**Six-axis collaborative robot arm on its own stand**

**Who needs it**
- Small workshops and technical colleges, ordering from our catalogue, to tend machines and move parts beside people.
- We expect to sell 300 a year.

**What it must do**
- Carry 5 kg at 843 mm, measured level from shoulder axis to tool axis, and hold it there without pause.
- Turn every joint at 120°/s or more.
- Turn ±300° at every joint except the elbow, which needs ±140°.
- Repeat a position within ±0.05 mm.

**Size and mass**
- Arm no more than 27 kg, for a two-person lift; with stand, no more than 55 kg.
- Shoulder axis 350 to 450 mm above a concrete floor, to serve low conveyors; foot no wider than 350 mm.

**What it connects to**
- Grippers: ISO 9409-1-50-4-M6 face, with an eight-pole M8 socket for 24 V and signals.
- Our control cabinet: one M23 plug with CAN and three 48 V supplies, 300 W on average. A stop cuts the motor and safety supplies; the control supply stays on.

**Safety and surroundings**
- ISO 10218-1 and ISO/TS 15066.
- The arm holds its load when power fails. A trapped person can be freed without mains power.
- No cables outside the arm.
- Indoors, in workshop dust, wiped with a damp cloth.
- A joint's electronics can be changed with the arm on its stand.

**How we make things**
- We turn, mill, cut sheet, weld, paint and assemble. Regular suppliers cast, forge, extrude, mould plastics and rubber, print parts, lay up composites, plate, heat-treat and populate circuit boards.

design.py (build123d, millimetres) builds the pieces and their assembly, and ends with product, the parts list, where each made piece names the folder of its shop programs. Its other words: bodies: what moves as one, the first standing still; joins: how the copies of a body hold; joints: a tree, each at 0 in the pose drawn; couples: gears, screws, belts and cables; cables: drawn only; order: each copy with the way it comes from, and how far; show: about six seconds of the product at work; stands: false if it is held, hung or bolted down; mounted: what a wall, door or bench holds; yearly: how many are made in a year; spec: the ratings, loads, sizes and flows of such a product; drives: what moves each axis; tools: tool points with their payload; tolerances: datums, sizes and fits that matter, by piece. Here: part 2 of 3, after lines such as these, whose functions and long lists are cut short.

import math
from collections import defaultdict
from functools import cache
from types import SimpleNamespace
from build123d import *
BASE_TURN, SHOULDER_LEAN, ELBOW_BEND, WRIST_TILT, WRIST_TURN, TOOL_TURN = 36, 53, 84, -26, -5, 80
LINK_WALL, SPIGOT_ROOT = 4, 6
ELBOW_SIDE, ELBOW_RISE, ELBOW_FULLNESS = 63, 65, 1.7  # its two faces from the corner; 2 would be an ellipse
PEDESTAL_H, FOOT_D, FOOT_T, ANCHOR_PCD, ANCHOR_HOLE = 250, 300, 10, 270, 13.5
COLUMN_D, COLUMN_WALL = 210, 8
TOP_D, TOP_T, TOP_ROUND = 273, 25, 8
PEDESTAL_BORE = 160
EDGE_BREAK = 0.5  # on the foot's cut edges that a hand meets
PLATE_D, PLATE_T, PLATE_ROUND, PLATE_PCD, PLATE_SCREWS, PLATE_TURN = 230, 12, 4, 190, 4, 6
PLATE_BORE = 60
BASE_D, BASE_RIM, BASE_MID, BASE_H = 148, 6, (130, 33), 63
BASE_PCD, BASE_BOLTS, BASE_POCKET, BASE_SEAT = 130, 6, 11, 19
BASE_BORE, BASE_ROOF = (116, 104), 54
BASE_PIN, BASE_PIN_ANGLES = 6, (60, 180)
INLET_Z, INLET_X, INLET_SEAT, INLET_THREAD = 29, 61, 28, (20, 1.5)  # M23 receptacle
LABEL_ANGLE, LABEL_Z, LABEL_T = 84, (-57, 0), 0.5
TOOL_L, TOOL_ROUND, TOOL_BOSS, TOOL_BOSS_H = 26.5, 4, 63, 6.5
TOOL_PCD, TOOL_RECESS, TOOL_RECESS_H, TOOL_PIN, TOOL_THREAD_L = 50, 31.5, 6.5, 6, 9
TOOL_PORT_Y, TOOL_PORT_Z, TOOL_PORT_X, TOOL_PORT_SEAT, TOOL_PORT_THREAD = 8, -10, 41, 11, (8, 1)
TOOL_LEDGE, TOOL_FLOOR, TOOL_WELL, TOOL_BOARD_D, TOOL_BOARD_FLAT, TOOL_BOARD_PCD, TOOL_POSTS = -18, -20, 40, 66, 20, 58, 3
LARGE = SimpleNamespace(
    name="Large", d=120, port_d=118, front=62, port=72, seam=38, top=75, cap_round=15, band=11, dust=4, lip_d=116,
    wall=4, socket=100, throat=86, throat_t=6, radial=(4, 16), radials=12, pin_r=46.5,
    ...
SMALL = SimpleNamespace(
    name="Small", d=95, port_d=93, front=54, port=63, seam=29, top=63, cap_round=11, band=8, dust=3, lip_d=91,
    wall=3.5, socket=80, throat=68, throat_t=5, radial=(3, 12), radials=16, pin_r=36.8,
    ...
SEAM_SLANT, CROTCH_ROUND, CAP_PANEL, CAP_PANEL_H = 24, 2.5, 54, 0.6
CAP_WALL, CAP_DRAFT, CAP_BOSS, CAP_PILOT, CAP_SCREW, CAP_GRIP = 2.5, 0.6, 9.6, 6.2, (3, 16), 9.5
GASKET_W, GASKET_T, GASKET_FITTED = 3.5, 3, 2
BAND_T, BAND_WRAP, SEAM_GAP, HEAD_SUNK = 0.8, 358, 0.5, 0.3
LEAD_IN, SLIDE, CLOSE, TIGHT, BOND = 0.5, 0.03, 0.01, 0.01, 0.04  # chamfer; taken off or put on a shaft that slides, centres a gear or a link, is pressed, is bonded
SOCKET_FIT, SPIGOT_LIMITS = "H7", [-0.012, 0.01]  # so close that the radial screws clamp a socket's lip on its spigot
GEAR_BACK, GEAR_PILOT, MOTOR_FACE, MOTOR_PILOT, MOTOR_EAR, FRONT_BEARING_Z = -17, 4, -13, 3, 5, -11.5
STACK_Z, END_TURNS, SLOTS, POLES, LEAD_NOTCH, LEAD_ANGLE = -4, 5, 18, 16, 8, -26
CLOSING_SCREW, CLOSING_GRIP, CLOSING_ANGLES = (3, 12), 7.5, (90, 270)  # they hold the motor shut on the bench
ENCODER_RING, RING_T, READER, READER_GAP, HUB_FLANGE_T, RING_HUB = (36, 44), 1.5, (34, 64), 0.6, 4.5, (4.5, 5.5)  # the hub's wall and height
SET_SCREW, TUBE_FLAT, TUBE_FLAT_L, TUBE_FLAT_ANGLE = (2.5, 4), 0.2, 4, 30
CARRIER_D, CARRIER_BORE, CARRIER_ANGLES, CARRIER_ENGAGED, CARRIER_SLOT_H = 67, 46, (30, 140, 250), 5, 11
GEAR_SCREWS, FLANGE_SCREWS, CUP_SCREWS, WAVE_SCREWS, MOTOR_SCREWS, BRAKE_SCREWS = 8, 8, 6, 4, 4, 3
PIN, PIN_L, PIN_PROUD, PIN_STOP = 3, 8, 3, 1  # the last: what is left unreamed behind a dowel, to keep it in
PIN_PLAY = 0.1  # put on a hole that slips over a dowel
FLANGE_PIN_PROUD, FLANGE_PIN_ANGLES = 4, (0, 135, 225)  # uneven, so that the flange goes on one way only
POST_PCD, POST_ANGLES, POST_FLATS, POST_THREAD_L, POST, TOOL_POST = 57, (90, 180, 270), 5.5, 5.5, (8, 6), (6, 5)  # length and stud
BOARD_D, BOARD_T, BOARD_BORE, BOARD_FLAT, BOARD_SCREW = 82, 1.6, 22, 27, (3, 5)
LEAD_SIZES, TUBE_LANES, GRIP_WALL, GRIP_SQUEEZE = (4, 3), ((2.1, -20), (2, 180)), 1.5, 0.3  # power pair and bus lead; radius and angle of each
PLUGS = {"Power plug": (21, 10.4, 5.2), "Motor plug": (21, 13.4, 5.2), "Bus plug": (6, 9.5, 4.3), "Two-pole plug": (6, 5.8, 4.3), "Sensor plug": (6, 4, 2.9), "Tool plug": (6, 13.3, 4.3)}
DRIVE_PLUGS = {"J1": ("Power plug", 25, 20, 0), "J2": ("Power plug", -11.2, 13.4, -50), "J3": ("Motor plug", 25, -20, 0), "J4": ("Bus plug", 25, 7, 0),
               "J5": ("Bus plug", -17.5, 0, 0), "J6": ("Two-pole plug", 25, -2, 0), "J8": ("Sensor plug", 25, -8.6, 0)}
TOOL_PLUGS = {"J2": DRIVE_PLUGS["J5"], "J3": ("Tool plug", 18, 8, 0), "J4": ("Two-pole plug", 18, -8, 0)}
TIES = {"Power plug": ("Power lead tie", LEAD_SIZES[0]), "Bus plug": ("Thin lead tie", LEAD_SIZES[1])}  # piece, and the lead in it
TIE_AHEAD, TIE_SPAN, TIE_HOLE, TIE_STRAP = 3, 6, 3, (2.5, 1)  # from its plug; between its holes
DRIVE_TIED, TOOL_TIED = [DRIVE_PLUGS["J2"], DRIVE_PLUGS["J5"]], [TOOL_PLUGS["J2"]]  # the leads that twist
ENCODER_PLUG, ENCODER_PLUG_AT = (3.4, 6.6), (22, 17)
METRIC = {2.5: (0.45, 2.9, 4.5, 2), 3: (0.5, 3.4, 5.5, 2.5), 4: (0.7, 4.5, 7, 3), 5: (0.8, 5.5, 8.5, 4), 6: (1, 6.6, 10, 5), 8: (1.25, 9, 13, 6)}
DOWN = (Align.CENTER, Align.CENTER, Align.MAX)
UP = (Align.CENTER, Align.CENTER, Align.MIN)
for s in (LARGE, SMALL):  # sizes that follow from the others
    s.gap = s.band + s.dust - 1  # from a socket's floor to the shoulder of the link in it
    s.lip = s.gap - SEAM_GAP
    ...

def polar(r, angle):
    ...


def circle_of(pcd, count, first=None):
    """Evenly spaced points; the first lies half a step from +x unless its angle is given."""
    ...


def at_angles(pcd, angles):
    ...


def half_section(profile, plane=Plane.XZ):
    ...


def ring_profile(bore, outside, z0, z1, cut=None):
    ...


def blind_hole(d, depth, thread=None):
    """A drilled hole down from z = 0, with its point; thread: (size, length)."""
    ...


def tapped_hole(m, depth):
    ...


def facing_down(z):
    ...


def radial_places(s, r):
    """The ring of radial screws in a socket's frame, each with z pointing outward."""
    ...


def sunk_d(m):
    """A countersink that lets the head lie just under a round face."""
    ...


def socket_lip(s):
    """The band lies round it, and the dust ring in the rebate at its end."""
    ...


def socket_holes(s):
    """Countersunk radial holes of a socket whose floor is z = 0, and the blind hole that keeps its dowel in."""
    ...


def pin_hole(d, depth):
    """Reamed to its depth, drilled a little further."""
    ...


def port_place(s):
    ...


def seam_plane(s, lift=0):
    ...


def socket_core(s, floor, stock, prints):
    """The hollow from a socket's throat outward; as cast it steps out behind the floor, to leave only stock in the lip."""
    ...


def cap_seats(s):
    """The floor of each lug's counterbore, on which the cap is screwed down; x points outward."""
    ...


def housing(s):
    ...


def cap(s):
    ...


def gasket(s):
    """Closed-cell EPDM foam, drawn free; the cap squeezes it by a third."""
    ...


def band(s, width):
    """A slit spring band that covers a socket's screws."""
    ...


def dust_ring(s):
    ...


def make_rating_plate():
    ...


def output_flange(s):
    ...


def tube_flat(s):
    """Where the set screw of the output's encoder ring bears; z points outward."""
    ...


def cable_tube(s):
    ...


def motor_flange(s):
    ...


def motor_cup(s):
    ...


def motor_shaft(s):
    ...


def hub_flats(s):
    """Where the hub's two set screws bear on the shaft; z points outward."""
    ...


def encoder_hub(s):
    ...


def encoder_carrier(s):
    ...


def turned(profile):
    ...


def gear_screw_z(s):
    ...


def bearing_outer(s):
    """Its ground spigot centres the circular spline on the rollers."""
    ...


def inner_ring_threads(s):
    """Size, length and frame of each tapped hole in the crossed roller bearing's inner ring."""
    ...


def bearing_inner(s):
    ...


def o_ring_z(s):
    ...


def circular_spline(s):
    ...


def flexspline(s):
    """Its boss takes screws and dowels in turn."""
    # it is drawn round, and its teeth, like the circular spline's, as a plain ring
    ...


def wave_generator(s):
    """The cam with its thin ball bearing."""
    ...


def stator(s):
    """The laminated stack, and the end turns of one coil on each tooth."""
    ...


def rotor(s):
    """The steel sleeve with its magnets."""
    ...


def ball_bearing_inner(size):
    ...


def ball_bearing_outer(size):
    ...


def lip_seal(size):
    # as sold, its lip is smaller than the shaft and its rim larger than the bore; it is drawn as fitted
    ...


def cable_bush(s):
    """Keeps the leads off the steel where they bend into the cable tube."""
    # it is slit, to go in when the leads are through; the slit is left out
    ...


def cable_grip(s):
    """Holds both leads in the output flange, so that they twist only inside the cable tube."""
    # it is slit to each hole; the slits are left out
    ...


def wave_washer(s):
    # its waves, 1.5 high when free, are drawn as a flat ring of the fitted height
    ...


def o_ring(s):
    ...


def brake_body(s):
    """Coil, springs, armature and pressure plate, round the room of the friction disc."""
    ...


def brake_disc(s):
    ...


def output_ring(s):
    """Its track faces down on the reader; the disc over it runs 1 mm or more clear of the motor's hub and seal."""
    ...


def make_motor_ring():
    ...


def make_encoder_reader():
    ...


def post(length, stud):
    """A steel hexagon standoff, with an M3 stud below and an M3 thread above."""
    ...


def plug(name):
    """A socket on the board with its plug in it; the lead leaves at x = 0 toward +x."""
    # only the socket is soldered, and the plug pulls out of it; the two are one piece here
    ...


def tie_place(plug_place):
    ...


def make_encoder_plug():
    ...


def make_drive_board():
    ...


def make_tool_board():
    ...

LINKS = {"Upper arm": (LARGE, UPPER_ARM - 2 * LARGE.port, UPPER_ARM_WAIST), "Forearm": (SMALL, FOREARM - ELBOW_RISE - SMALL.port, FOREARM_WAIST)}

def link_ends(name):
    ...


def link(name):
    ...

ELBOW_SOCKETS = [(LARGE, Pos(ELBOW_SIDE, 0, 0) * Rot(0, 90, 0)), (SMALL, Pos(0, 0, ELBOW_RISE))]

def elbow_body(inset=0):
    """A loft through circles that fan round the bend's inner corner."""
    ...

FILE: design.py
def elbow_room(stock=0, prints=0):
    with BuildPart() as room:
        add(elbow_body(LINK_WALL))
        for s, place in ELBOW_SOCKETS:
            split(bisect_by=Plane(place).offset(-s.throat_t), keep=Keep.BOTTOM)
        for s, place in ELBOW_SOCKETS:
            with Locations(place):
                add(turned([(0, -s.throat_t), (s.throat - 2 * stock, -s.throat_t), *socket_core(s, 0, stock, prints)]))
    return room.part


@cache
def make_elbow():
    with BuildPart() as part:
        add(elbow_body())
        add(elbow_room(), mode=Mode.SUBTRACT)
        for s, place in ELBOW_SOCKETS:
            with Locations(place):
                add(turned(socket_lip(s)))
                add(socket_holes(s), mode=Mode.SUBTRACT)
    return part.part


BASE_FLARE = [(BASE_D / 2, BASE_RIM), (BASE_MID[0] / 2, BASE_MID[1]), (LARGE.port_d / 2, BASE_H)]
INLET_PLACE = Pos(INLET_X, 0, INLET_Z) * Rot(0, 90, 0)


@cache
def make_base():
    s = LARGE
    with BuildPart() as part:
        with BuildSketch(Plane.XZ):
            with BuildLine():
                ThreePointArc(*BASE_FLARE)
                Polyline(BASE_FLARE[2], (s.throat / 2, BASE_H), (s.throat / 2, BASE_ROOF), (BASE_BORE[1] / 2 - 3, BASE_ROOF), (BASE_BORE[1] / 2, BASE_ROOF - 3), (BASE_BORE[0] / 2, 0), (BASE_D / 2, 0), BASE_FLARE[0])
            make_face()
        revolve(axis=Axis.Z)
        with Locations((0, 0, BASE_H)):
            add(turned(socket_lip(s)))
            add(socket_holes(s), mode=Mode.SUBTRACT)
            with Locations(*circle_of(BASE_PCD, BASE_BOLTS)):
                CounterBoreHole(METRIC[6][1] / 2, BASE_POCKET / 2, BASE_H - BASE_SEAT)
        with Locations(facing_down(0)):
            with Locations(*[polar(BASE_PCD / 2, -angle) for angle in BASE_PIN_ANGLES]):
                add(blind_hole(BASE_PIN + PIN_PLAY, 8), mode=Mode.SUBTRACT)
        with Locations(INLET_PLACE):
            Cylinder(INLET_SEAT / 2, BASE_D / 2 - INLET_X, align=UP, mode=Mode.SUBTRACT)
            Cylinder(INLET_THREAD[0] / 2, 15, align=DOWN, mode=Mode.SUBTRACT)
    return part.part


@cache
def make_base_socket():
    d = INLET_THREAD[0]
    with BuildPart() as part:
        revolve(half_section([(0, -10), (d, -10, 1), (d, 0), (26, 0, 0.5), (26, 6, 0.5), (23, 6), (23, 20, 0.8), (20, 20), (20, 9), (0, 9)]), Axis.Z)
        with Locations(Plane.XY.offset(9)):
            with PolarLocations(5.5, 6):
                Cylinder(1, 8, align=UP)
    return part.part


TOOL_FACE = -TOOL_L - TOOL_BOSS_H
TOOL_PORTS = [Pos(TOOL_PORT_X, side * TOOL_PORT_Y, TOOL_PORT_Z) * Rot(0, 90, 0) for side in (1, -1)]


def tool_flange_profile():
    s, boss = SMALL, TOOL_BOSS - 0.02
    return [(0, TOOL_FACE + TOOL_RECESS_H), (TOOL_RECESS, TOOL_FACE + TOOL_RECESS_H), (TOOL_RECESS, TOOL_FACE, LEAD_IN), (boss, TOOL_FACE, 1), (boss, -TOOL_L), (s.d, -TOOL_L), (s.d, 0, 1),
            *socket_lip(s)[1:], (s.socket, 0), (s.throat, 0, LEAD_IN), (s.throat, TOOL_LEDGE), (TOOL_WELL, TOOL_LEDGE), (TOOL_WELL, TOOL_FLOOR), (0, TOOL_FLOOR)]


@cache
def make_tool_flange():
    with BuildPart() as part:
        revolve(half_section(tool_flange_profile()), Axis.Z)
        fillet(part.edges().filter_by_position(Axis.Z, -TOOL_L, -TOOL_L).sort_by(SortBy.RADIUS)[-1], TOOL_ROUND)
        add(socket_holes(SMALL), mode=Mode.SUBTRACT)
        with Locations(facing_down(TOOL_FACE)):
            with Locations(*circle_of(TOOL_PCD, 4)):
                add(tapped_hole(6, TOOL_THREAD_L), mode=Mode.SUBTRACT)
            with Locations((TOOL_PCD / 2, 0)):
                add(pin_hole(TOOL_PIN, TOOL_PIN), mode=Mode.SUBTRACT)
        with Locations(Plane.XY.offset(TOOL_LEDGE)):
            with Locations(*circle_of(TOOL_BOARD_PCD, TOOL_POSTS)):
                add(tapped_hole(3, POST_THREAD_L), mode=Mode.SUBTRACT)
        with Locations(*TOOL_PORTS):
            Cylinder(TOOL_PORT_SEAT / 2, 8, align=UP, mode=Mode.SUBTRACT)
            Cylinder(TOOL_PORT_THREAD[0] / 2, 11, align=DOWN, mode=Mode.SUBTRACT)
    return part.part


@cache
def make_tool_socket():
    d = TOOL_PORT_THREAD[0]
    with BuildPart() as part:
        revolve(half_section([(0, -7), (d, -7, 0.6), (d, 0), (10, 0), (10, 5, 0.5), (8, 5), (8, 1.5), (5.5, 1.5), (5.5, 4.5), (0, 4.5)]), Axis.Z)
        with Locations(Plane.XY.offset(4.5)):
            with PolarLocations(1.8, 8):
                Hole(0.35, 3)
    return part.part


@cache
def make_guide_button():
    d = TOOL_PORT_THREAD[0]
    return turned([(0, -7), (d, -7, 0.6), (d, 0), (10, 0), (10, 3.5, 0.5), (7, 3.5), (7, 5.5, 0.8), (0, 5.5)])


# ======== Pedestal

@cache
def make_pedestal_foot():
    with BuildPart() as part:
        with BuildSketch():
            Circle(FOOT_D / 2)
            with Locations(*circle_of(ANCHOR_PCD, 4)):
                Circle(ANCHOR_HOLE / 2, mode=Mode.SUBTRACT)
        extrude(amount=FOOT_T)
        chamfer(part.edges().group_by(Axis.Z)[-1], EDGE_BREAK)
        Hole(PEDESTAL_BORE / 2)
    return part.part


COLUMN_L = PEDESTAL_H - FOOT_T - TOP_T


@cache
def make_pedestal_column():
    return turned(ring_profile(COLUMN_D - 2 * COLUMN_WALL, COLUMN_D, 0, COLUMN_L))


PLATE_THREAD_L = 16


@cache
def make_pedestal_top():
    with BuildPart() as part:
        Cylinder(TOP_D / 2, TOP_T, align=UP)
        fillet(part.edges().filter_by(GeomType.CIRCLE), TOP_ROUND)
        Hole(PEDESTAL_BORE / 2)
        with Locations(Plane.XY.offset(TOP_T)):
            with Locations(*circle_of(PLATE_PCD, PLATE_SCREWS, PLATE_TURN)):
                add(tapped_hole(8, PLATE_THREAD_L), mode=Mode.SUBTRACT)
    return part.part


PLATE_BOLTS = circle_of(BASE_PCD, BASE_BOLTS, BASE_TURN + 180 / BASE_BOLTS)
PLATE_PINS = [polar(BASE_PCD / 2, BASE_TURN + angle) for angle in BASE_PIN_ANGLES]


@cache
def make_adapter_plate():
    with BuildPart() as part:
        Cylinder(PLATE_D / 2, PLATE_T, align=UP)
        fillet(part.edges().group_by(Axis.Z)[-1], PLATE_ROUND)
        Hole(PLATE_BORE / 2)
        with Locations(Plane.XY.offset(PLATE_T)):
            with Locations(*circle_of(PLATE_PCD, PLATE_SCREWS, PLATE_TURN)):
                CounterSinkHole(METRIC[8][1] / 2, sunk_d(8) / 2, counter_sink_angle=90)
            with Locations(*PLATE_BOLTS):
                Hole(6 / 2)
            with Locations(*PLATE_PINS):
                add(blind_hole(BASE_PIN, 7), mode=Mode.SUBTRACT)
    return part.part


# ======== One function a piece

@cache
def make_upper_arm():
    return link("Upper arm")


@cache
def make_forearm():
    return link("Forearm")


@cache
def make_large_housing():
    return housing(LARGE)


@cache
def make_large_cap():
    return cap(LARGE)


@cache
def make_large_cap_gasket():
    return gasket(LARGE)


@cache
def make_large_dust_ring():
    return dust_ring(LARGE)


@cache
def make_large_seam_band():
    return band(LARGE, LARGE.band)


@cache
def make_large_link_band():
    return band(LARGE, LARGE.gap)


@cache
def make_large_output_flange():
    return output_flange(LARGE)


@cache
def make_large_cable_tube():
    return cable_tube(LARGE)


@cache
def make_large_motor_shaft():
    return motor_shaft(LARGE)


@cache
def make_large_motor_flange():
    return motor_flange(LARGE)


@cache
def make_large_motor_cup():
    return motor_cup(LARGE)


@cache
def make_large_encoder_hub():
    return encoder_hub(LARGE)


@cache
def make_large_encoder_carrier():
    return encoder_carrier(LARGE)


@cache
def make_large_output_bearing_outer_ring():
    return bearing_outer(LARGE)


@cache
def make_large_output_bearing_inner_ring():
    return bearing_inner(LARGE)


@cache
def make_large_circular_spline():
    return circular_spline(LARGE)


@cache
def make_large_flexspline():
    return flexspline(LARGE)


@cache
def make_large_wave_generator():
    return wave_generator(LARGE)


@cache
def make_large_stator():
    return stator(LARGE)


@cache
def make_large_rotor():
    return rotor(LARGE)


@cache
def make_large_brake():
    return brake_body(LARGE)


@cache
def make_large_brake_disc():
    return brake_disc(LARGE)


@cache
def make_large_shaft_seal():
    return lip_seal(LARGE.shaft_seal)


@cache
def make_large_tube_seal():
    return lip_seal(LARGE.tube_seal)


@cache
def make_large_cable_bush():
    return cable_bush(LARGE)


@cache
def make_large_cable_grip():
    return cable_grip(LARGE)


@cache
def make_large_o_ring():
    return o_ring(LARGE)


@cache
def make_large_wave_washer():
    return wave_washer(LARGE)


@cache
def make_large_output_encoder_ring():
    return output_ring(LARGE)


@cache
def make_large_front_bearing_inner_ring():
    return ball_bearing_inner(LARGE.front_bearing)


@cache
def make_large_front_bearing_outer_ring():
    return ball_bearing_outer(LARGE.front_bearing)


@cache
def make_large_rear_bearing_inner_ring():
    return ball_bearing_inner(LARGE.rear_bearing)


@cache
def make_large_rear_bearing_outer_ring():
    return ball_bearing_outer(LARGE.rear_bearing)


@cache
def make_small_housing():
    return housing(SMALL)


@cache
def make_small_cap():
    return cap(SMALL)


@cache
def make_small_cap_gasket():
    return gasket(SMALL)


@cache
def make_small_dust_ring():
    return dust_ring(SMALL)


@cache
def make_small_seam_band():
    return band(SMALL, SMALL.band)


@cache
def make_small_link_band():
    return band(SMALL, SMALL.gap)


@cache
def make_small_output_flange():
    return output_flange(SMALL)


@cache
def make_small_cable_tube():
    return cable_tube(SMALL)


@cache
def make_small_motor_shaft():
    return motor_shaft(SMALL)


@cache
def make_small_motor_flange():
    return motor_flange(SMALL)


@cache
def make_small_motor_cup():
    return motor_cup(SMALL)


@cache
def make_small_encoder_hub():
    return encoder_hub(SMALL)


@cache
def make_small_encoder_carrier():
    return encoder_carrier(SMALL)


@cache
def make_small_output_bearing_outer_ring():
    return bearing_outer(SMALL)


@cache
def make_small_output_bearing_inner_ring():
    return bearing_inner(SMALL)


@cache
def make_small_circular_spline():
    return circular_spline(SMALL)


@cache
def make_small_flexspline():
    return flexspline(SMALL)


@cache
def make_small_wave_generator():
    return wave_generator(SMALL)


@cache
def make_small_stator():
    return stator(SMALL)


@cache
def make_small_rotor():
    return rotor(SMALL)


@cache
def make_small_brake():
    return brake_body(SMALL)


@cache
def make_small_brake_disc():
    return brake_disc(SMALL)


@cache
def make_small_shaft_seal():
    return lip_seal(SMALL.shaft_seal)


@cache
def make_small_tube_seal():
    return lip_seal(SMALL.tube_seal)


@cache
def make_small_cable_bush():
    return cable_bush(SMALL)


@cache
def make_small_cable_grip():
    return cable_grip(SMALL)


@cache
def make_small_o_ring():
    return o_ring(SMALL)


@cache
def make_small_wave_washer():
    return wave_washer(SMALL)


@cache
def make_small_output_encoder_ring():
    return output_ring(SMALL)


@cache
def make_small_front_bearing_inner_ring():
    return ball_bearing_inner(SMALL.front_bearing)


@cache
def make_small_front_bearing_outer_ring():
    return ball_bearing_outer(SMALL.front_bearing)


@cache
def make_small_rear_bearing_inner_ring():
    return ball_bearing_inner(SMALL.rear_bearing)


@cache
def make_small_rear_bearing_outer_ring():
    return ball_bearing_outer(SMALL.rear_bearing)


# ======== Where each copy stands, what holds it, and in which order it goes on

places, bodies, joins, order = defaultdict(list), defaultdict(list), [], []
joints, couples, drives, cables, fasteners = [], [], [], [], {}


def put(piece, place, body):
    places[piece].append(place)
    bodies[body].append(f"{piece}-{len(places[piece])}")
    return bodies[body][-1]


def point(frame, x=0, y=0, z=0):
    return [round(v, 3) for v in (frame * Pos(x, y, z)).position]


def way(frame, x=0, y=0, z=1):
    return [round(v, 6) for v in ((frame * Pos(x, y, z)).position - frame.position).normalized()]


def step(copies, frame, side, travel):
    return {"put": [copies] if isinstance(copies, str) else copies, "from": way(frame, z=side), "travel": travel}


def screws(kind, size, frames, body, travel=None):
    """Puts screws that go in the same way, and gives their step. Cap screws are class 12.9."""
    # all but the caps' button screws get medium thread locker, which is not listed as a join
    piece = f"{ {'ISO4762': 'Cap screw', 'ISO10642': 'Countersunk screw', 'ISO7380': 'Button screw', 'ISO4026': 'Set screw'}[kind]} M{size[0]}x{size[1]}"
    fasteners[piece] = {"bought": f"{kind} M{size[0]}x{size[1]}", "finish": "blackened steel"}
    return step([put(piece, frame, body) for frame in frames], frames[0], 1, travel or size[1] + 20)


def standing(frame, points, z, side=1):
    return [frame * Pos(*xy, z) * Rot(90 - 90 * side, 0, 0) for xy in points]


def ring_of(frame, pcd, count, z, side=1, first=None):
    return standing(frame, circle_of(pcd, count, first), z, side)


def set_screw(tip, body):
    return screws("ISO4026", SET_SCREW, [tip * Pos(0, 0, SET_SCREW[1])], body)


def pinned(s, socket, male, body):
    """The dowel that clocks a male end in its socket."""
    pin = put("Dowel 3x8", socket * Pos(s.pin_r, 0, -3), body)
    joins.append([pin, male, "press"])
    return step(pin, socket, -1, 20)


def dust_sealed(s, socket, female, body):
    ring = put(f"{s.name} dust ring", socket, body)
    joins.append([ring, female, "press"])
    return step(ring, socket, 1, 30)


def fastened(s, socket, female, body, kind):
    """The ring of radial screws of one socket, and the band that springs over them."""
    steps = [screws("ISO10642", s.radial, [socket * place], body) for place in radial_places(s, s.lip_d / 2 - HEAD_SUNK)]
    slit = max(range(0, 360, 30), key=lambda angle: Vector(way(socket, *polar(1, angle), 0)).dot(Vector(1, 1, -1)))
    cover = put(f"{s.name} {kind} band", socket * Rot(0, 0, slit), body)
    joins.append([cover, female, "clamp"])  # no screw draws it shut: it is rolled tighter than its seat and springs on
    return steps + [{"put": [cover], "in_place": "opened"}]


def plugged(board, frame, plugs, body):
    """Solders a board's sockets on; gives each one's copy by its reference."""
    copies = {ref: put(piece, frame * Pos(x, y, BOARD_T) * Rot(0, 0, angle), body) for ref, (piece, x, y, angle) in plugs.items()}
    joins.extend([copy, board, "solder"] for copy in copies.values())
    return copies


def tied(board, frame, plug_places, body):
    """The ties that keep the twist of the harness from a board's plugs."""
    ties = [put(TIES[place[0]][0], frame * tie_place(place), body) for place in plug_places]
    joins.extend([copy, board, "tie"] for copy in ties)
    return [{"put": [copy], "in_place": "tied"} for copy in ties]


def servo(name, s, at, out, fixed, driven, on, span):
    """One joint. at: the housing's frame, on the body fixed; out: the frame of its output side, on the body driven."""
    spin = f"{name} rotor"
    part = lambda piece, body, z=0: put(f"{s.name} {piece}", (out if body == driven else at) * Pos(0, 0, z), body)
    down, up = (lambda copies, travel: step(copies, at, 1, travel)), (lambda copies, travel: step(copies, at, -1, travel))

    # gear: crossed roller bearing, flexspline clamped by the cable tube, circular spline
    # liquid sealant between spline and outer ring keeps the grease in; it is not listed as a join
    outer, inner = part("output bearing outer ring", fixed), part("output bearing inner ring", driven)
    flex, tube, spline, ring = part("flexspline", driven), part("cable tube", driven), part("circular spline", fixed), part("O-ring", fixed, o_ring_z(s))
    # hardened dowels, tight in flexspline and inner ring, carry the peak torque without play, at 105 (large) and 115 MPa (small) in shear
    # those two are ordered as a marked pair, with their dowel holes reamed together on a centring mandrel; the tube's flange slips over the dowels and keeps them in
    pins = [put("Dowel {}x{}".format(*s.cup_pin), frame, driven) for frame in ring_of(out, s.cup_pcd, CUP_SCREWS, s.cup_z + 2 * s.boss_t - s.cup_pin[1] - PIN_STOP, first=0)]
    joins.extend([pin, holder, "press"] for pin in pins for holder in (inner, flex))
    gear = [down([outer, inner], 30), down(pins, 20), down(flex, 30), down(tube, 60),
            screws("ISO4762", s.cup_screw, ring_of(out, s.cup_pcd, CUP_SCREWS, s.cup_z + 2 * s.boss_t), driven, 125), down(spline, 120), down(ring, 100)]

    # motor shaft with its rotor and bearings
    shaft, magnets = part("motor shaft", spin), part("rotor", spin)
    front = [part("front bearing inner ring", spin, FRONT_BEARING_Z), part("front bearing outer ring", fixed, FRONT_BEARING_Z)]
    rear = [part("rear bearing inner ring", spin, s.motor_floor), part("rear bearing outer ring", fixed, s.motor_floor)]
    spindle = [down(shaft, 10), down(magnets, 65), up(front, 30), down(rear, 35)]

    # motor: cup, stator, shaft and flange, screwed shut before wave generator, brake and encoder hub go on
    # the wave washer preloads both bearings while the retaining compound round the rear one cures, so that the shaft has no end float
    # non-hardening sealant on the shaft's end keeps the grease from under the hub; it is not listed as a join
    cup, washer, coils = part("motor cup", fixed), part("wave washer", fixed, s.motor_floor + s.rear_bearing[2]), part("stator", fixed)
    flange, seal, wave = part("motor flange", fixed), part("shaft seal", fixed, GEAR_BACK + 0.5), part("wave generator", spin)
    brake, disc = part("brake", fixed, s.motor_back), part("brake disc", spin, s.motor_back)
    hub, tube_seal, motor_ring = part("encoder hub", spin), part("tube seal", spin, s.seal_z), put("Motor encoder ring", at * Pos(0, 0, s.ring_z), spin)
    motor = [down(cup, 10), up(washer, 60), up(coils, 50), {"group": f"{name} spindle", "steps": spindle}, up(f"@{name} spindle", 80), up(flange, 40),
             screws("ISO4762", CLOSING_SCREW, standing(at, at_angles(s.motor_pcd, CLOSING_ANGLES), MOTOR_FACE - CLOSING_GRIP, -1), fixed), up(seal, 30), up(wave, 30),
             screws("ISO4762", s.wave_screw, ring_of(at, s.wave_pcd, WAVE_SCREWS, s.teeth_z, -1), spin), down([brake, disc], 30),
             screws("ISO4762", s.brake_screw, ring_of(at, s.brake_pcd, BRAKE_SCREWS, s.motor_back + s.brake_grip), fixed),
             down(hub, 30), *[set_screw(at * flat, spin) for flat in hub_flats(s)], down(tube_seal, 20), down(motor_ring, 20)]

    # encoder carrier, reader, the output's ring, and the drive board on its posts; all come off again by their screws
    carrier, reader, out_ring = part("encoder carrier", fixed), put("Encoder reader", at * Pos(0, 0, s.reader_z), fixed), part("output encoder ring", driven)
    board, bridge = put("Drive board", at * Pos(0, 0, s.board_z), fixed), put("Encoder plug", at * Pos(*ENCODER_PLUG_AT, s.reader_z + BOARD_T), fixed)
    sockets, post_points = plugged(board, at * Pos(0, 0, s.board_z), DRIVE_PLUGS, fixed), at_angles(POST_PCD, POST_ANGLES)
    posts = [put(f"Post M3x{POST[0]}", frame, fixed) for frame in standing(at, post_points, s.reader_z + BOARD_T)]

    # one dowel through the housing's ledge clocks circular spline, outer ring and motor; three more, tight in the inner ring, key the output flange, which slips over them
    # the flange's eight screws, at 10 kN (large) and 6 kN (small) each and a friction of 0.15, hold 320 and 150 Nm without play, against peaks of 200 and 55 Nm
    shell, output, grip, bush = part("housing", fixed), part("output flange", driven), put(f"{s.name} cable grip", at, driven), part("cable bush", driven, s.tube_end)
    clock = put(f"Dowel {PIN}x{s.gear_pin}", at * Pos(s.gear_pcd / 2, 0, s.cup_z - PIN_PROUD), fixed)
    keys = [put("Dowel {}x{}".format(*s.flange_pin), frame, driven) for frame in standing(out, at_angles(s.flange_pcd, FLANGE_PIN_ANGLES), s.inner_ring_z - FLANGE_PIN_PROUD)]
    steps = [down(shell, 10), up(clock, 50), {"group": f"{name} gear", "steps": gear}, up(f"@{name} gear", 140),
             screws("ISO4762", s.gear_screw, ring_of(at, s.gear_pcd, GEAR_SCREWS, gear_screw_z(s), -1), fixed), up(keys, 20), up(output, 20),
             screws("ISO4762", s.flange_screw, ring_of(out, s.flange_pcd, FLANGE_SCREWS, s.flange_recess[1] - s.output, -1), driven), pinned(s, out * Pos(0, 0, -s.output), output, driven),
             {"group": f"{name} motor", "steps": motor}, down(f"@{name} motor", 120),
             screws("ISO4762", s.motor_screw, ring_of(at, s.motor_pcd, MOTOR_SCREWS, MOTOR_FACE + MOTOR_EAR), fixed, 110),
             down(carrier, 50), screws("ISO4762", s.carrier_screw, standing(at, at_angles(s.carrier_pcd, CARRIER_ANGLES), s.carrier_z + s.carrier_grip), fixed, 50),
             down(reader, 40), down(out_ring, 40), set_screw(out * tube_flat(s), driven), down(posts, 40),
             {"group": f"{name} drive", "steps": [down(board, 10), down(list(sockets.values()), 15), up(bridge, 15)]}, down(f"@{name} drive", 40),
             screws("ISO4762", BOARD_SCREW, standing(at, post_points, s.board_z + BOARD_T), fixed), up(grip, 30)]
    joins.extend([[magnets, shaft, "glue"], [coils, cup, "glue"], [front[0], shaft, "press"], [rear[0], shaft, "press"], [rear[1], cup, "glue"], [seal, flange, "press"], [tube_seal, hub, "press"],
                  [motor_ring, hub, "glue"], [bridge, board, "solder"], [grip, output, "press"], [bush, tube, "press"], [clock, shell, "press"], *[[key, inner, "press"] for key in keys]])

    # the cap goes on last, when the harness is plugged in
    seal_strip, lid = put(f"{s.name} cap gasket", at * seam_plane(s).location * Pos(GASKET_FITTED / 2 * math.tan(math.radians(SEAM_SLANT)), 0, 0), fixed), part("cap", fixed)
    joins.append([seal_strip, shell, "glue"])  # by its own adhesive back
    closing = [down(bush, 30), *tied(board, at * Pos(0, 0, s.board_z), DRIVE_TIED, fixed), down(seal_strip, 70), down(lid, 70),
               screws("ISO7380", CAP_SCREW, [at * seat * Pos(0, 0, CAP_GRIP) for seat in cap_seats(s)], fixed, 80)]

    moves = fixed if on == driven else driven
    axis = way(at, z=1 if moves == fixed else -1)
    joints.extend([{"name": name, "type": "hinge", "on": on, "moves": moves, "at": point(at, z=s.cup_z - 7), "axis": axis, "range": span},
                   {"name": spin, "type": "hinge", "on": fixed, "moves": spin, "at": point(at), "axis": way(at, z=-1)}])
    couples.append({"follows": spin, "drive": name, "ratio": -s.ratio, "between": [wave, flex], "unit": True})
    # At 70 % efficiency, less the seals' drag, the motors give 144 Nm (large) and 36 Nm (small) without pause. The large gear's limits are 140 Nm on average and 217 Nm at peak
    # (87 Nm for its nominal life at 2000 rpm), the small one's rating is 31 Nm and 70 Nm at peak. The brakes hold 180 and 40 Nm; weight and payload at full reach ask 117 and 11 Nm.
    drives.append({"joint": name, "by": [coils, magnets], "rated": s.rated, "peak": s.peak, "speed": s.speed, "brake": True})
    return SimpleNamespace(name=name, s=s, at=at, out=out, fixed=fixed, driven=driven, shell=shell, steps=steps, closing=closing, socket=out * Pos(0, 0, -s.output), port=at * port_place(s))


def built(joint):
    return {"group": joint.name, "steps": joint.steps}


def over_socket(s, socket):
    """The frame of the output side whose flange sits in this socket."""
    return socket * Pos(0, 0, s.output)


def behind_port(s, socket):
    """The frame of the housing whose side port is this socket."""
    return socket * port_place(s).inverse()


def full_turns(angle):
    """The controller's range about the axis's own zero; it also keeps the arm from the pedestal and from itself."""
    return [-360 - angle, 360 - angle]


# frames, from the floor to the tool
PLATE_AT = Pos(0, 0, PEDESTAL_H)
BASE_AT = Pos(0, 0, PEDESTAL_H + PLATE_T) * Rot(0, 0, BASE_TURN)
OUT1 = over_socket(LARGE, BASE_AT * Pos(0, 0, BASE_H))
AT1 = OUT1 * Rot(0, 0, -BASE_TURN)
OUT2 = over_socket(LARGE, AT1 * port_place(LARGE))
AT2 = OUT2 * Rot(0, 0, 180 - SHOULDER_LEAN)
UPPER_ARM_AT = AT2 * port_place(LARGE)
AT3 = behind_port(LARGE, UPPER_ARM_AT * link_ends("Upper arm")[1])
OUT3 = AT3 * Rot(0, 0, ELBOW_BEND)
ELBOW_AT = OUT3 * Pos(0, 0, -LARGE.output) * ELBOW_SOCKETS[0][1].inverse()
FOREARM_AT = ELBOW_AT * ELBOW_SOCKETS[1][1]
AT4 = behind_port(SMALL, FOREARM_AT * link_ends("Forearm")[1])
OUT4 = AT4 * Rot(0, 0, 180 - WRIST_TILT)
AT5 = behind_port(SMALL, OUT4 * Pos(0, 0, -SMALL.output))
OUT5 = AT5 * Rot(0, 0, -90 - WRIST_TURN)
AT6 = behind_port(SMALL, OUT5 * Pos(0, 0, -SMALL.output))
OUT6 = AT6 * Rot(0, 0, TOOL_TURN)
TOOL_AT = OUT6 * Pos(0, 0, -SMALL.output)
TOOL_BOARD_AT = TOOL_AT * Pos(0, 0, TOOL_LEDGE + TOOL_POST[0])

# pedestal and base; the three pieces of the pedestal are MIG welded all round
foot, column, top = put("Pedestal foot", Location(), "base"), put("Pedestal column", Pos(0, 0, FOOT_T), "base"), put("Pedestal top", Pos(0, 0, PEDESTAL_H - TOP_T), "base")
plate, base, inlet = put("Adapter plate", PLATE_AT, "base"), put("Base", BASE_AT, "base"), put("Base socket", BASE_AT * INLET_PLACE, "base")
base_pins = [put("Dowel 6x12", PLATE_AT * Pos(*xy, PLATE_T - 6), "base") for xy in PLATE_PINS]
joins += [[column, foot, "weld"], [top, column, "weld"], *[[pin, plate, "press"] for pin in base_pins]]
order += [step(copy, PLATE_AT, 1, 30) for copy in (foot, column, top, plate)]
order += [screws("ISO10642", (8, 25), ring_of(PLATE_AT, PLATE_PCD, PLATE_SCREWS, PLATE_T - HEAD_SUNK, first=PLATE_TURN), "base"), step(base_pins, PLATE_AT, 1, 20), step(base, BASE_AT, 1, 30),
          screws("ISO4762", (6, 30), ring_of(BASE_AT, BASE_PCD, BASE_BOLTS, BASE_SEAT), "base", 90), step(inlet, BASE_AT * INLET_PLACE, 1, 40)]

# the six joints
J1 = servo("J1", LARGE, AT1, OUT1, "shoulder", "base", "base", full_turns(-BASE_TURN))
J2 = servo("J2", LARGE, AT2, OUT2, "upper arm", "shoulder", "shoulder", full_turns(-SHOULDER_LEAN))
J3 = servo("J3", LARGE, AT3, OUT3, "upper arm", "forearm", "upper arm", [-160 + ELBOW_BEND, 160 + ELBOW_BEND])
J4 = servo("J4", SMALL, AT4, OUT4, "forearm", "wrist 1", "forearm", full_turns(WRIST_TILT))
J5 = servo("J5", SMALL, AT5, OUT5, "wrist 1", "wrist 2", "wrist 1", full_turns(WRIST_TURN))
J6 = servo("J6", SMALL, AT6, OUT6, "wrist 2", "tool", "wrist 2", full_turns(0))
SERVOS = [J1, J2, J3, J4, J5, J6]

upper_arm, elbow, forearm = put("Upper arm", UPPER_ARM_AT, "upper arm"), put("Elbow", ELBOW_AT, "forearm"), put("Forearm", FOREARM_AT, "forearm")
label = put("Rating plate", AT1 * Rot(0, 0, 180 - LABEL_ANGLE / 2), "shoulder")
joins.append([label, J1.shell, "glue"])

tool, tool_board = put("Tool flange", TOOL_AT, "tool"), put("Tool board", TOOL_BOARD_AT, "tool")

tool_plugs = plugged(tool_board, TOOL_BOARD_AT, TOOL_PLUGS, "tool")
tool_steps = [step(tool, TOOL_AT, 1, 10), *[step(put(piece, TOOL_AT * place, "tool"), TOOL_AT * place, 1, 25) for piece, place in zip(("Tool socket", "Guide button"), TOOL_PORTS)],
              step([put(f"Post M3x{TOOL_POST[0]}", frame, "tool") for frame in ring_of(TOOL_AT, TOOL_BOARD_PCD, TOOL_POSTS, TOOL_LEDGE)], TOOL_AT, 1, 40),
              {"group": "tool board", "steps": [step(tool_board, TOOL_AT, 1, 10), step(list(tool_plugs.values()), TOOL_AT, 1, 15), *tied(tool_board, TOOL_BOARD_AT, TOOL_TIED, "tool")]},
              step("@tool board", TOOL_AT, 1, 40), screws("ISO4762", BOARD_SCREW, ring_of(TOOL_BOARD_AT, TOOL_BOARD_PCD, TOOL_POSTS, BOARD_T), "tool", 40), dust_sealed(SMALL, TOOL_AT, tool, "tool")]

for joint, female in ((J1, base), (J2, J1.shell)):  # these two stand on their output flanges
    order += [dust_sealed(LARGE, joint.socket, female, joint.driven), built(joint), step(f"@{joint.name}", joint.socket, 1, 40), *fastened(LARGE, joint.socket, female, joint.driven, "seam")]
order += [{"group": "upper arm link", "steps": [step(upper_arm, J2.port, 1, 10), pinned(LARGE, J2.port, upper_arm, "upper arm"), pinned(LARGE, J3.port, upper_arm, "upper arm")]},
          step("@upper arm link", J2.port, 1, 40), *fastened(LARGE, J2.port, J2.shell, "upper arm", "link"),
          built(J3), step("@J3", J3.port, -1, 40), *fastened(LARGE, J3.port, J3.shell, "upper arm", "link"),
          {"group": "elbow bend", "steps": [step(elbow, J3.socket, 1, 10), dust_sealed(LARGE, J3.socket, elbow, "forearm")]},
          step("@elbow bend", J3.socket, -1, 40), *fastened(LARGE, J3.socket, elbow, "forearm", "seam"),
          {"group": "forearm link", "steps": [step(forearm, FOREARM_AT, 1, 10), pinned(SMALL, FOREARM_AT, forearm, "forearm"), pinned(SMALL, J4.port, forearm, "forearm")]},
          step("@forearm link", FOREARM_AT, 1, 40), *fastened(SMALL, FOREARM_AT, elbow, "forearm", "link"),
          built(J4), step("@J4", J4.port, -1, 40), *fastened(SMALL, J4.port, J4.shell, "forearm", "link")]
for joint in (J5, J6):
    joint.steps.append(dust_sealed(SMALL, joint.port, joint.shell, joint.fixed))
    order += [built(joint), step(f"@{joint.name}", joint.port, -1, 40), *fastened(SMALL, joint.port, joint.shell, joint.fixed, "seam")]
order += [{"group": "tool end", "steps": tool_steps}, step("@tool end", TOOL_AT, -1, 40), *fastened(SMALL, TOOL_AT, tool, "tool", "seam"),
          *[closing for joint in SERVOS for closing in joint.closing], {"put": [label], "from": way(AT1, -1, 0, 0), "travel": 30}]


# ======== Harness
# The base socket, whose shell earths the base, brings three 48 V rails from the cabinet, their common return and the CAN pair; nothing in the arm is above 48 V.
#   Motor rail, fused for 15 A and 20 A peak: feeds the bridges only. The cabinet's braking chopper lies on the arm's side of its contactors.
#   Safe rail, fused at 1 A: feeds the brake coils (0.81 A in all at pull-in, then the cabinet lowers it to 24 V) and each board's 12 V for the gate drivers. No motor can feed it.
#   Control rail, fused at 1 A: feeds each board's 3.3 V 0.15 A (controller, encoders, CAN) and, behind a 0.5 A fuse, the tool's 24 V 0.6 A.
# The stop button's two-channel circuit in the cabinet cuts the motor rail and the safe rail: the brakes close and the gates lose their supply, whatever the controllers do.
#   The control rail stays on, so that the joints go on counting and a gripper keeps its load.
# To free a person without power, a 48 V battery in the cabinet is keyed onto the safe rail alone; with a joint's cap off, the button on its drive board then opens that brake while it is held.
# Power pair (motor rail and return, 2 x 1.5 mm2): base socket > J1 > J2 > J3 > J4 > J5 > J6. Bus lead (CAN pair, control and safe rails, 4 x 0.13 mm2): the same way, and on to the tool board;
#   only that last length has a return core, in place of the safe rail. On each drive board J2 and J5 face the cable tube, J1 and J4 the side port.
# Each motor: three half bridges of its own board, plug J3. At 0.12 Nm/A it takes 15 A rated and 21 A for the joint's peak (large) or 4 and 7 A (small), and makes 38 V at full speed, 3000 rpm.
#   Its thermistor: plug J8. Each brake: 0.5 A fuse, low-side switch and 24 V clamp, plug J6.
# Both encoders of a joint are absolute, so the rotor's angle is known with the brake shut: one reader, on the board-to-board plug J7. It keeps the count of turns without power.
# Tool socket and hand-guiding button: plugs J3 and J4 of the tool board.
# Each lead is loose fine-strand cores, so that it twists a turn each way between its tie and the grip in the output flange; it is drawn as one round cable
# The leads are threaded as the arm is joined; their plugs pass the cable tubes one at a time, before grip and bush close round them. Those of tool socket and button get their plugs once fitted.

POWER, BUS = 0, 1


def waypoint(body, frame, at, heading):
    return [body, point(frame, *at), way(frame, *heading)]


def backward(route):
    return [[body, at, [-v for v in heading]] for body, at, heading in route[::-1]]


def from_plug(body, board, place, ahead=0):
    piece, x, y, angle = place
    dx, dy = polar(ahead, angle)
    return waypoint(body, board, (x + dx, y + dy, BOARD_T + PLUGS[piece][2] / 2), (*polar(1, angle), 0))


def through_tie(body, board, place):
    return [from_plug(body, board, place, ahead) for ahead in (0, TIE_AHEAD + TIE_STRAP[0] / 2)]


def over_edge(joint, ref, radius):
    """From a plug at the board's flat edge, round and down; the outer leads lean inward, clear of the gasket."""
    piece, x, y, _ = DRIVE_PLUGS[ref]
    board = joint.at * Pos(0, 0, joint.s.board_z)
    return [from_plug(joint.fixed, board, DRIVE_PLUGS[ref]), waypoint(joint.fixed, board, (x + radius, 0.8 * y, BOARD_T + PLUGS[piece][2] / 2 - radius), (0, -y / 80, -1))]


def down_tube(joint, lane):
    """From the drive board through the cable tube, over whose length the cable twists, and through the grip."""
    s, xy = joint.s, polar(*TUBE_LANES[lane])
    return [*through_tie(joint.fixed, joint.at * Pos(0, 0, s.board_z), DRIVE_TIED[lane]), waypoint(joint.fixed, joint.at, (*xy, s.tube_end - (8, 5)[lane]), (0, 0, -1)),
            *[waypoint(joint.driven, joint.at, (*xy, z), (0, 0, -1)) for z in (s.inner_ring_z + 3, s.flange_recess[1] - s.output - GRIP_WALL)]]


def past_motor(joint, lane):
    """From the drive board down beside the motor, toward the side port."""
    s = joint.s
    route = over_edge(joint, ("J1", "J4")[lane], (16, 16)[lane] if s is LARGE else (12.5, 12)[lane])
    if s is LARGE:  # round the motor cup
        route.append(waypoint(joint.fixed, joint.at, [(48, 16, 28), (49, 3, 28)][lane], [(0.5, -0.3, -1), (0.5, -0.2, -1)][lane]))
    return route


def out_port(joint, lane):
    return past_motor(joint, lane) + [waypoint(joint.fixed, joint.at, (joint.s.port + 10, (2.5, -2.5)[lane], 0), (1, 0, 0))]


def mid_link(body, frame, name, side):
    """Half way along a link, where the two leads pass each other."""
    return waypoint(body, frame, (side, 0, LINKS[name][1] / 2), (0, 0, 1))


def into_notch(joint, aside, before=0):
    """Where a lead meets the winding, this far beside the middle of the cup's notch."""
    s, frame, (out, up) = joint.s, joint.at * Rot(0, 0, LEAD_ANGLE), polar(1, 65 if joint.s is LARGE else 12)
    return waypoint(joint.fixed, frame, (s.stator[0] / 2 - 2.5 + before * out, aside, s.stack_top + 3.5 + before * up), (-out, 0, -up))


def cable(d, colour, route):
    cables.append({"d": d, "finish": f"{colour} rubber", "through": route})


for lane, colour in ((POWER, "red"), (BUS, "green")):
    d, side = LEAD_SIZES[lane], (2.5, -2.5)[lane]
    cable(d, colour, [waypoint("base", BASE_AT, (INLET_X - 10, -side, INLET_Z), (-1, 0, 0)), *backward(down_tube(J1, lane))])
    cable(d, colour, past_motor(J1, lane) + backward(down_tube(J2, lane)))
    cable(d, colour, [*out_port(J2, lane), mid_link("upper arm", UPPER_ARM_AT, "Upper arm", side), *backward(out_port(J3, lane))])
    cable(d, colour, [*down_tube(J3, lane), waypoint("forearm", ELBOW_AT, (ELBOW_SIDE - 20, -side, 0), (-1, 0, 0)), waypoint("forearm", FOREARM_AT, (0, -side, 0), (0, 0, 1)),
                      mid_link("forearm", FOREARM_AT, "Forearm", side), *backward(out_port(J4, lane))])
    cable(d, colour, down_tube(J4, lane) + backward(past_motor(J5, lane)))
    cable(d, colour, down_tube(J5, lane) + backward(past_motor(J6, lane)))
cable(LEAD_SIZES[BUS], "green", down_tube(J6, BUS) + backward(through_tie("tool", TOOL_BOARD_AT, TOOL_TIED[0])))
for joint in SERVOS:
    s, brake_y = joint.s, DRIVE_PLUGS["J6"][2]
    bend = 16 if s is LARGE else 12.5
    cable(s.lead, "yellow", over_edge(joint, "J3", bend) + [into_notch(joint, 0.3 - s.lead / 2)])
    cable(1.5, "white", over_edge(joint, "J8", bend) + [into_notch(joint, s.lead - 1.6, before) for before in (8, 0)])
    cable(2, "blue", over_edge(joint, "J6", bend - 1) + [waypoint(joint.fixed, joint.at, (s.brake[0] / 2, brake_y, s.motor_back + 4), (-1, 0, 0))])
for ref, d, place in (("J3", 3, TOOL_PORTS[0]), ("J4", 2, TOOL_PORTS[1])):
    cable(d, "grey", [from_plug("tool", TOOL_BOARD_AT, TOOL_PLUGS[ref]), waypoint("tool", TOOL_AT * place, (0, 0, -7), (0, 0, 1))])


# ======== Parts list

ORANGE, BLACK, BLUE, GREY = "#f7a20b paint", "#0b0b0c paint", "#14284b paint", "#9aa3a3 paint"


def made(name, material, finish, **more):
    return {name: {"folder": name.lower().replace(" ", "_"), "material": material, "finish": finish, **more}}


def bought(name, unit, material, finish, grams, **more):
    return {name: {"bought": unit, "material": material, "finish": finish, "grams": grams, **more}}


def thread(male, d, pitch, start, end):
    return {"male": male, "d": d, "pitch": pitch, "from": list(start), "to": list(end)}


def joint_pieces(s):
    n, g = s.name, s.grams
    gear = f"strain wave reducer component set, size {s.gear_size}, {s.ratio}:1, hollow cup type, high-torque grade"
    roller = f"crossed roller bearing {s.tube_d}x{s.bearing_d}, sealed, with mounting holes"
    motor = f"frameless brushless motor {s.stator[0]}x{s.stack + 2 * END_TURNS}, 48 V, 0.12 Nm/A, {s.motor}, with thermistor"
    brake = f"spring-applied brake {s.brake[0]}x{s.brake[1]}, 48 V {s.brake_watts} W, {s.holding} Nm"
    sized = lambda size: "x".join(map(str, size))
    pieces = {
        **made(f"{n} housing", "aluminium A356", ORANGE), **made(f"{n} cap", "PC-ABS", "#0b0b0c plastic"), **made(f"{n} cap gasket", "foam", "black rubber"),
        **made(f"{n} dust ring", "rubber NBR", "black rubber"), **made(f"{n} seam band", "stainless spring steel 301", "stainless steel", flexible=True),
        **made(f"{n} link band", "stainless spring steel 301", BLACK, flexible=True), **made(f"{n} output flange", "aluminium 7075-T6", "aluminium"),
        **made(f"{n} cable tube", "alloy steel 42CrMo4", "steel"), **made(f"{n} motor shaft", "alloy steel 42CrMo4", "steel"), **made(f"{n} motor flange", "aluminium 6061-T6", "aluminium"),
        **made(f"{n} motor cup", "aluminium 6061-T6", "aluminium"), **made(f"{n} encoder hub", "aluminium 6061-T6", "aluminium"), **made(f"{n} encoder carrier", "aluminium 6061-T6", "aluminium"),
        **bought(f"{n} output bearing outer ring", roller, "steel", "steel", g["outer"]),
        **bought(f"{n} output bearing inner ring", roller, "steel", "steel", g["inner"],
                 threads=[thread(False, m, METRIC[m][0], point(place), point(place, z=-length)) for m, length, place in inner_ring_threads(s)]),
        **bought(f"{n} circular spline", gear, "steel", "blackened steel", g["spline"]), **bought(f"{n} flexspline", gear, "steel", "steel", g["flex"]),
        **bought(f"{n} wave generator", gear, "steel", "steel", g["wave"]),
        **bought(f"{n} stator", motor, "steel", "copper", g["stator"]), **bought(f"{n} rotor", motor, "steel", "steel", g["rotor"]),
        **bought(f"{n} brake", brake, "steel", "blackened steel", g["brake"]), **bought(f"{n} brake disc", brake, "steel", "steel", g["disc"]),
        **bought(f"{n} shaft seal", f"radial shaft seal {sized(s.shaft_seal)}", "rubber FKM", "brown rubber", 3), **bought(f"{n} tube seal", f"radial shaft seal {sized(s.tube_seal)}", "rubber FKM", "brown rubber", 2),
        **bought(f"{n} cable bush", f"slit nylon cable bushing for a {s.tube_bore} mm hole", "PA6", "black plastic", round(0.012 * s.tube_bore, 1)),
        **bought(f"{n} cable grip", f"slit two-hole cable grommet for a {s.tube_bore + 2 * GRIP_WALL:g} mm hole", "rubber NBR", "black rubber", round(0.014 * s.tube_bore ** 2, 1)),
        **bought(f"{n} O-ring", f"O-ring {sized(s.ring_size)} NBR", "rubber NBR", "black rubber", 1),
        **bought(f"{n} wave washer", f"wave spring washer for a {s.rear_bearing[1]} mm bearing, 1.5 mm free", "spring steel", "steel", g["washer"]),
        **bought(f"{n} output encoder ring", f"absolute magnetic encoder ring on hub, 20 bit, hub bored {s.tube_d}", "steel", "black plastic", 22,
                 threads=[thread(False, SET_SCREW[0], METRIC[SET_SCREW[0]][0], point(tube_flat(s), z=TUBE_FLAT + RING_HUB[0]), point(tube_flat(s), z=TUBE_FLAT))])}
    for where, size in (("front", s.front_bearing), ("rear", s.rear_bearing)):
        unit = f"ball bearing 6{8 if s is LARGE else 7}0{size[0] // 5}-2Z {sized(size)}"
        pieces |= {**bought(f"{n} {where} bearing inner ring", unit, "steel", "steel", round(0.35 * g[where])), **bought(f"{n} {where} bearing outer ring", unit, "steel", "steel", round(0.65 * g[where]))}
    for d, length in (s.cup_pin, s.flange_pin):
        pieces |= bought(f"Dowel {d}x{length}", f"hardened dowel pin ISO 8734, {d} m6 x {length}", "steel", "steel", round(0.0062 * d * d * length, 1))
    return pieces | {f"Dowel {PIN}x{s.gear_pin}": {"bought": f"ISO2338 {PIN}x{s.gear_pin}"}}


def post_piece(length, stud):
    return bought(f"Post M3x{length}", f"steel hexagon standoff, {length} long, M3 stud, M3 thread", "steel", "zinc steel", round(0.0067 * POST_FLATS ** 2 * length, 1),
                  threads=[thread(True, 3, 0.5, (0, 0, 0), (0, 0, -stud)), thread(False, 3, 0.5, (0, 0, length), (0, 0, 1.5))])


def held(s, d, size, ends):
    """The limits of a socket's or a spigot's diameter, at its ring of screws."""
    return {"features": [{"at": point(end, d / 2, 0, s.radial_z), "size": size} for end in ends]}


tolerances = {
    **{f"{s.name} output flange": held(s, s.spigot, SPIGOT_LIMITS, [Pos(0, 0, -s.output)]) for s in (LARGE, SMALL)},
    **{name: held(s, s.spigot, SPIGOT_LIMITS, link_ends(name)) for name, (s, *_) in LINKS.items()},
    "Tool flange": held(SMALL, SMALL.socket, SOCKET_FIT, [Location()])}

pieces = {
    **made("Pedestal foot", "mild steel S235", BLUE), **made("Pedestal column", "mild steel S235", BLUE), **made("Pedestal top", "mild steel S235", BLUE),
    **made("Adapter plate", "mild steel S235", "nickel"), **made("Base", "aluminium A356", GREY), **made("Upper arm", "aluminium A356", BLACK), **made("Elbow", "aluminium A356", ORANGE),
    **made("Forearm", "aluminium A356", BLACK), **made("Tool flange", "aluminium 6061-T6", "aluminium"), **made("Rating plate", "aluminium 5052-H32", "aluminium"),
    **made("Drive board", "FR4", "green plastic"), **made("Tool board", "FR4", "green plastic"), **joint_pieces(LARGE), **joint_pieces(SMALL), **post_piece(*POST), **post_piece(*TOOL_POST),
    **bought("Motor encoder ring", "absolute magnetic encoder ring 36x44, 17 bit", "steel", "black plastic", 5),
    **bought("Encoder reader", "reader board for two absolute magnetic encoder rings, two opposed heads each, non-volatile turn counter, 3.3 V, SPI", "FR4", "blue plastic", 9),
    **bought("Encoder plug", "board-to-board connector 2x5, 1.27 mm", "PA6", "black plastic", 0.5),
    **bought("Power plug", "XT30 plug and socket, 2 poles, 15 A, 30 A peak", "PA6", "yellow plastic", 2), **bought("Motor plug", "MR30 plug and socket, 3 poles, 15 A, 30 A peak", "PA6", "yellow plastic", 3),
    **bought("Bus plug", "JST GH plug and socket, 5 poles, 1 A", "PA6", "white plastic", 0.4), **bought("Two-pole plug", "JST GH plug and socket, 2 poles, 1 A", "PA6", "white plastic", 0.3),
    **bought("Tool plug", "JST GH plug and socket, 8 poles, 1 A", "PA6", "white plastic", 0.5), **bought("Sensor plug", "JST SH plug and socket, 2 poles", "PA6", "white plastic", 0.1),
    **bought("Power lead tie", "cable tie 2.5 x 100", "PA6", "white plastic", 0.1), **bought("Thin lead tie", "cable tie 2.5 x 100", "PA6", "white plastic", 0.1),
    **bought("Base socket", "M23 panel socket, 6 poles, 30 A", "brass", "nickel", 45, threads=[thread(True, *INLET_THREAD, (0, 0, 0), (0, 0, -10))]),
    **bought("Tool socket", "M8 panel socket, 8 poles, 24 V 1.5 A", "brass", "black plastic", 4, threads=[thread(True, *TOOL_PORT_THREAD, (0, 0, 0), (0, 0, -7))]),
    **bought("Guide button", "sealed push button, 8 mm, 24 V", "brass", "black plastic", 3, threads=[thread(True, *TOOL_PORT_THREAD, (0, 0, 0), (0, 0, -7))]),
    "Dowel 3x8": {"bought": "ISO2338 3x8"}, "Dowel 6x12": {"bought": "ISO2338 6x12"}, **fasteners}

if __name__ == "__main__":
    assembly = Compound(children=[
        *[at * make_pedestal_foot() for at in places["Pedestal foot"]],  # Pedestal foot
        *[at * make_pedestal_column() for at in places["Pedestal column"]],  # Pedestal column
        *[at * make_pedestal_top() for at in places["Pedestal top"]],  # Pedestal top
        *[at * make_adapter_plate() for at in places["Adapter plate"]],  # Adapter plate
        *[at * make_base() for at in places["Base"]],  # Base
        *[at * make_upper_arm() for at in places["Upper arm"]],  # Upper arm
        *[at * make_elbow() for at in places["Elbow"]],  # Elbow
        *[at * make_forearm() for at in places["Forearm"]],  # Forearm
        *[at * make_tool_flange() for at in places["Tool flange"]],  # Tool flange
        *[at * make_rating_plate() for at in places["Rating plate"]],  # Rating plate
        *[at * make_drive_board() for at in places["Drive board"]],  # Drive board
        *[at * make_tool_board() for at in places["Tool board"]],  # Tool board
        *[at * make_large_housing() for at in places["Large housing"]],  # Large housing
        *[at * make_large_cap() for at in places["Large cap"]],  # Large cap
        *[at * make_large_cap_gasket() for at in places["Large cap gasket"]],  # Large cap gasket
        *[at * make_large_dust_ring() for at in places["Large dust ring"]],  # Large dust ring
        *[at * make_large_seam_band() for at in places["Large seam band"]],  # Large seam band
        *[at * make_large_link_band() for at in places["Large link band"]],  # Large link band
        *[at * make_large_output_flange() for at in places["Large output flange"]],  # Large output flange
        *[at * make_large_cable_tube() for at in places["Large cable tube"]],  # Large cable tube
        *[at * make_large_motor_shaft() for at in places["Large motor shaft"]],  # Large motor shaft
        *[at * make_large_motor_flange() for at in places["Large motor flange"]],  # Large motor flange
        *[at * make_large_motor_cup() for at in places["Large motor cup"]],  # Large motor cup
        *[at * make_large_encoder_hub() for at in places["Large encoder hub"]],  # Large encoder hub
        *[at * make_large_encoder_carrier() for at in places["Large encoder carrier"]],  # Large encoder carrier
        *[at * make_large_output_bearing_outer_ring() for at in places["Large output bearing outer ring"]],  # Large output bearing outer ring
        *[at * make_large_output_bearing_inner_ring() for at in places["Large output bearing inner ring"]],  # Large output bearing inner ring
        *[at * make_large_circular_spline() for at in places["Large circular spline"]],  # Large circular spline
        *[at * make_large_flexspline() for at in places["Large flexspline"]],  # Large flexspline
        *[at * make_large_wave_generator() for at in places["Large wave generator"]],  # Large wave generator
        *[at * make_large_stator() for at in places["Large stator"]],  # Large stator
        *[at * make_large_rotor() for at in places["Large rotor"]],  # Large rotor
        *[at * make_large_brake() for at in places["Large brake"]],  # Large brake
        *[at * make_large_brake_disc() for at in places["Large brake disc"]],  # Large brake disc
        *[at * make_large_shaft_seal() for at in places["Large shaft seal"]],  # Large shaft seal
        *[at * make_large_tube_seal() for at in places["Large tube seal"]],  # Large tube seal
        *[at * make_large_cable_bush() for at in places["Large cable bush"]],  # Large cable bush
        *[at * make_large_cable_grip() for at in places["Large cable grip"]],  # Large cable grip
        *[at * make_large_o_ring() for at in places["Large O-ring"]],  # Large O-ring
        *[at * make_large_wave_washer() for at in places["Large wave washer"]],  # Large wave washer
        *[at * make_large_output_encoder_ring() for at in places["Large output encoder ring"]],  # Large output encoder ring
        *[at * make_large_front_bearing_inner_ring() for at in places["Large front bearing inner ring"]],  # Large front bearing inner ring
        *[at * make_large_front_bearing_outer_ring() for at in places["Large front bearing outer ring"]],  # Large front bearing outer ring
        *[at * make_large_rear_bearing_inner_ring() for at in places["Large rear bearing inner ring"]],  # Large rear bearing inner ring
        *[at * make_large_rear_bearing_outer_ring() for at in places["Large rear bearing outer ring"]],  # Large rear bearing outer ring
        *[at * make_small_housing() for at in places["Small housing"]],  # Small housing
        *[at * make_small_cap() for at in places["Small cap"]],  # Small cap
        *[at * make_small_cap_gasket() for at in places["Small cap gasket"]],  # Small cap gasket
        *[at * make_small_dust_ring() for at in places["Small dust ring"]],  # Small dust ring
        *[at * make_small_seam_band() for at in places["Small seam band"]],  # Small seam band
        *[at * make_small_link_band() for at in places["Small link band"]],  # Small link band
        *[at * make_small_output_flange() for at in places["Small output flange"]],  # Small output flange
        *[at * make_small_cable_tube() for at in places["Small cable tube"]],  # Small cable tube
        *[at * make_small_motor_shaft() for at in places["Small motor shaft"]],  # Small motor shaft
        *[at * make_small_motor_flange() for at in places["Small motor flange"]],  # Small motor flange
        *[at * make_small_motor_cup() for at in places["Small motor cup"]],  # Small motor cup
        *[at * make_small_encoder_hub() for at in places["Small encoder hub"]],  # Small encoder hub
        *[at * make_small_encoder_carrier() for at in places["Small encoder carrier"]],  # Small encoder carrier
        *[at * make_small_output_bearing_outer_ring() for at in places["Small output bearing outer ring"]],  # Small output bearing outer ring
        *[at * make_small_output_bearing_inner_ring() for at in places["Small output bearing inner ring"]],  # Small output bearing inner ring
        *[at * make_small_circular_spline() for at in places["Small circular spline"]],  # Small circular spline
        *[at * make_small_flexspline() for at in places["Small flexspline"]],  # Small flexspline
        *[at * make_small_wave_generator() for at in places["Small wave generator"]],  # Small wave generator
        *[at * make_small_stator() for at in places["Small stator"]],  # Small stator
        *[at * make_small_rotor() for at in places["Small rotor"]],  # Small rotor
        *[at * make_small_brake() for at in places["Small brake"]],  # Small brake
        *[at * make_small_brake_disc() for at in places["Small brake disc"]],  # Small brake disc
        *[at * make_small_shaft_seal() for at in places["Small shaft seal"]],  # Small shaft seal
        *[at * make_small_tube_seal() for at in places["Small tube seal"]],  # Small tube seal
        *[at * make_small_cable_bush() for at in places["Small cable bush"]],  # Small cable bush
        *[at * make_small_cable_grip() for at in places["Small cable grip"]],  # Small cable grip
        *[at * make_small_o_ring() for at in places["Small O-ring"]],  # Small O-ring
        *[at * make_small_wave_washer() for at in places["Small wave washer"]],  # Small wave washer
        *[at * make_small_output_encoder_ring() for at in places["Small output encoder ring"]],  # Small output encoder ring
        *[at * make_small_front_bearing_inner_ring() for at in places["Small front bearing inner ring"]],  # Small front bearing inner ring
        *[at * make_small_front_bearing_outer_ring() for at in places["Small front bearing outer ring"]],  # Small front bearing outer ring
        *[at * make_small_rear_bearing_inner_ring() for at in places["Small rear bearing inner ring"]],  # Small rear bearing inner ring
        *[at * make_small_rear_bearing_outer_ring() for at in places["Small rear bearing outer ring"]],  # Small rear bearing outer ring
        *[at * post(*POST) for at in places["Post M3x8"]],  # Post M3x8
        *[at * post(*TOOL_POST) for at in places["Post M3x6"]],  # Post M3x6
        *[at * make_motor_ring() for at in places["Motor encoder ring"]],  # Motor encoder ring
        *[at * make_encoder_reader() for at in places["Encoder reader"]],  # Encoder reader
        *[at * make_encoder_plug() for at in places["Encoder plug"]],  # Encoder plug
        *[at * plug("Power plug") for at in places["Power plug"]],  # Power plug
        *[at * plug("Motor plug") for at in places["Motor plug"]],  # Motor plug
        *[at * plug("Bus plug") for at in places["Bus plug"]],  # Bus plug
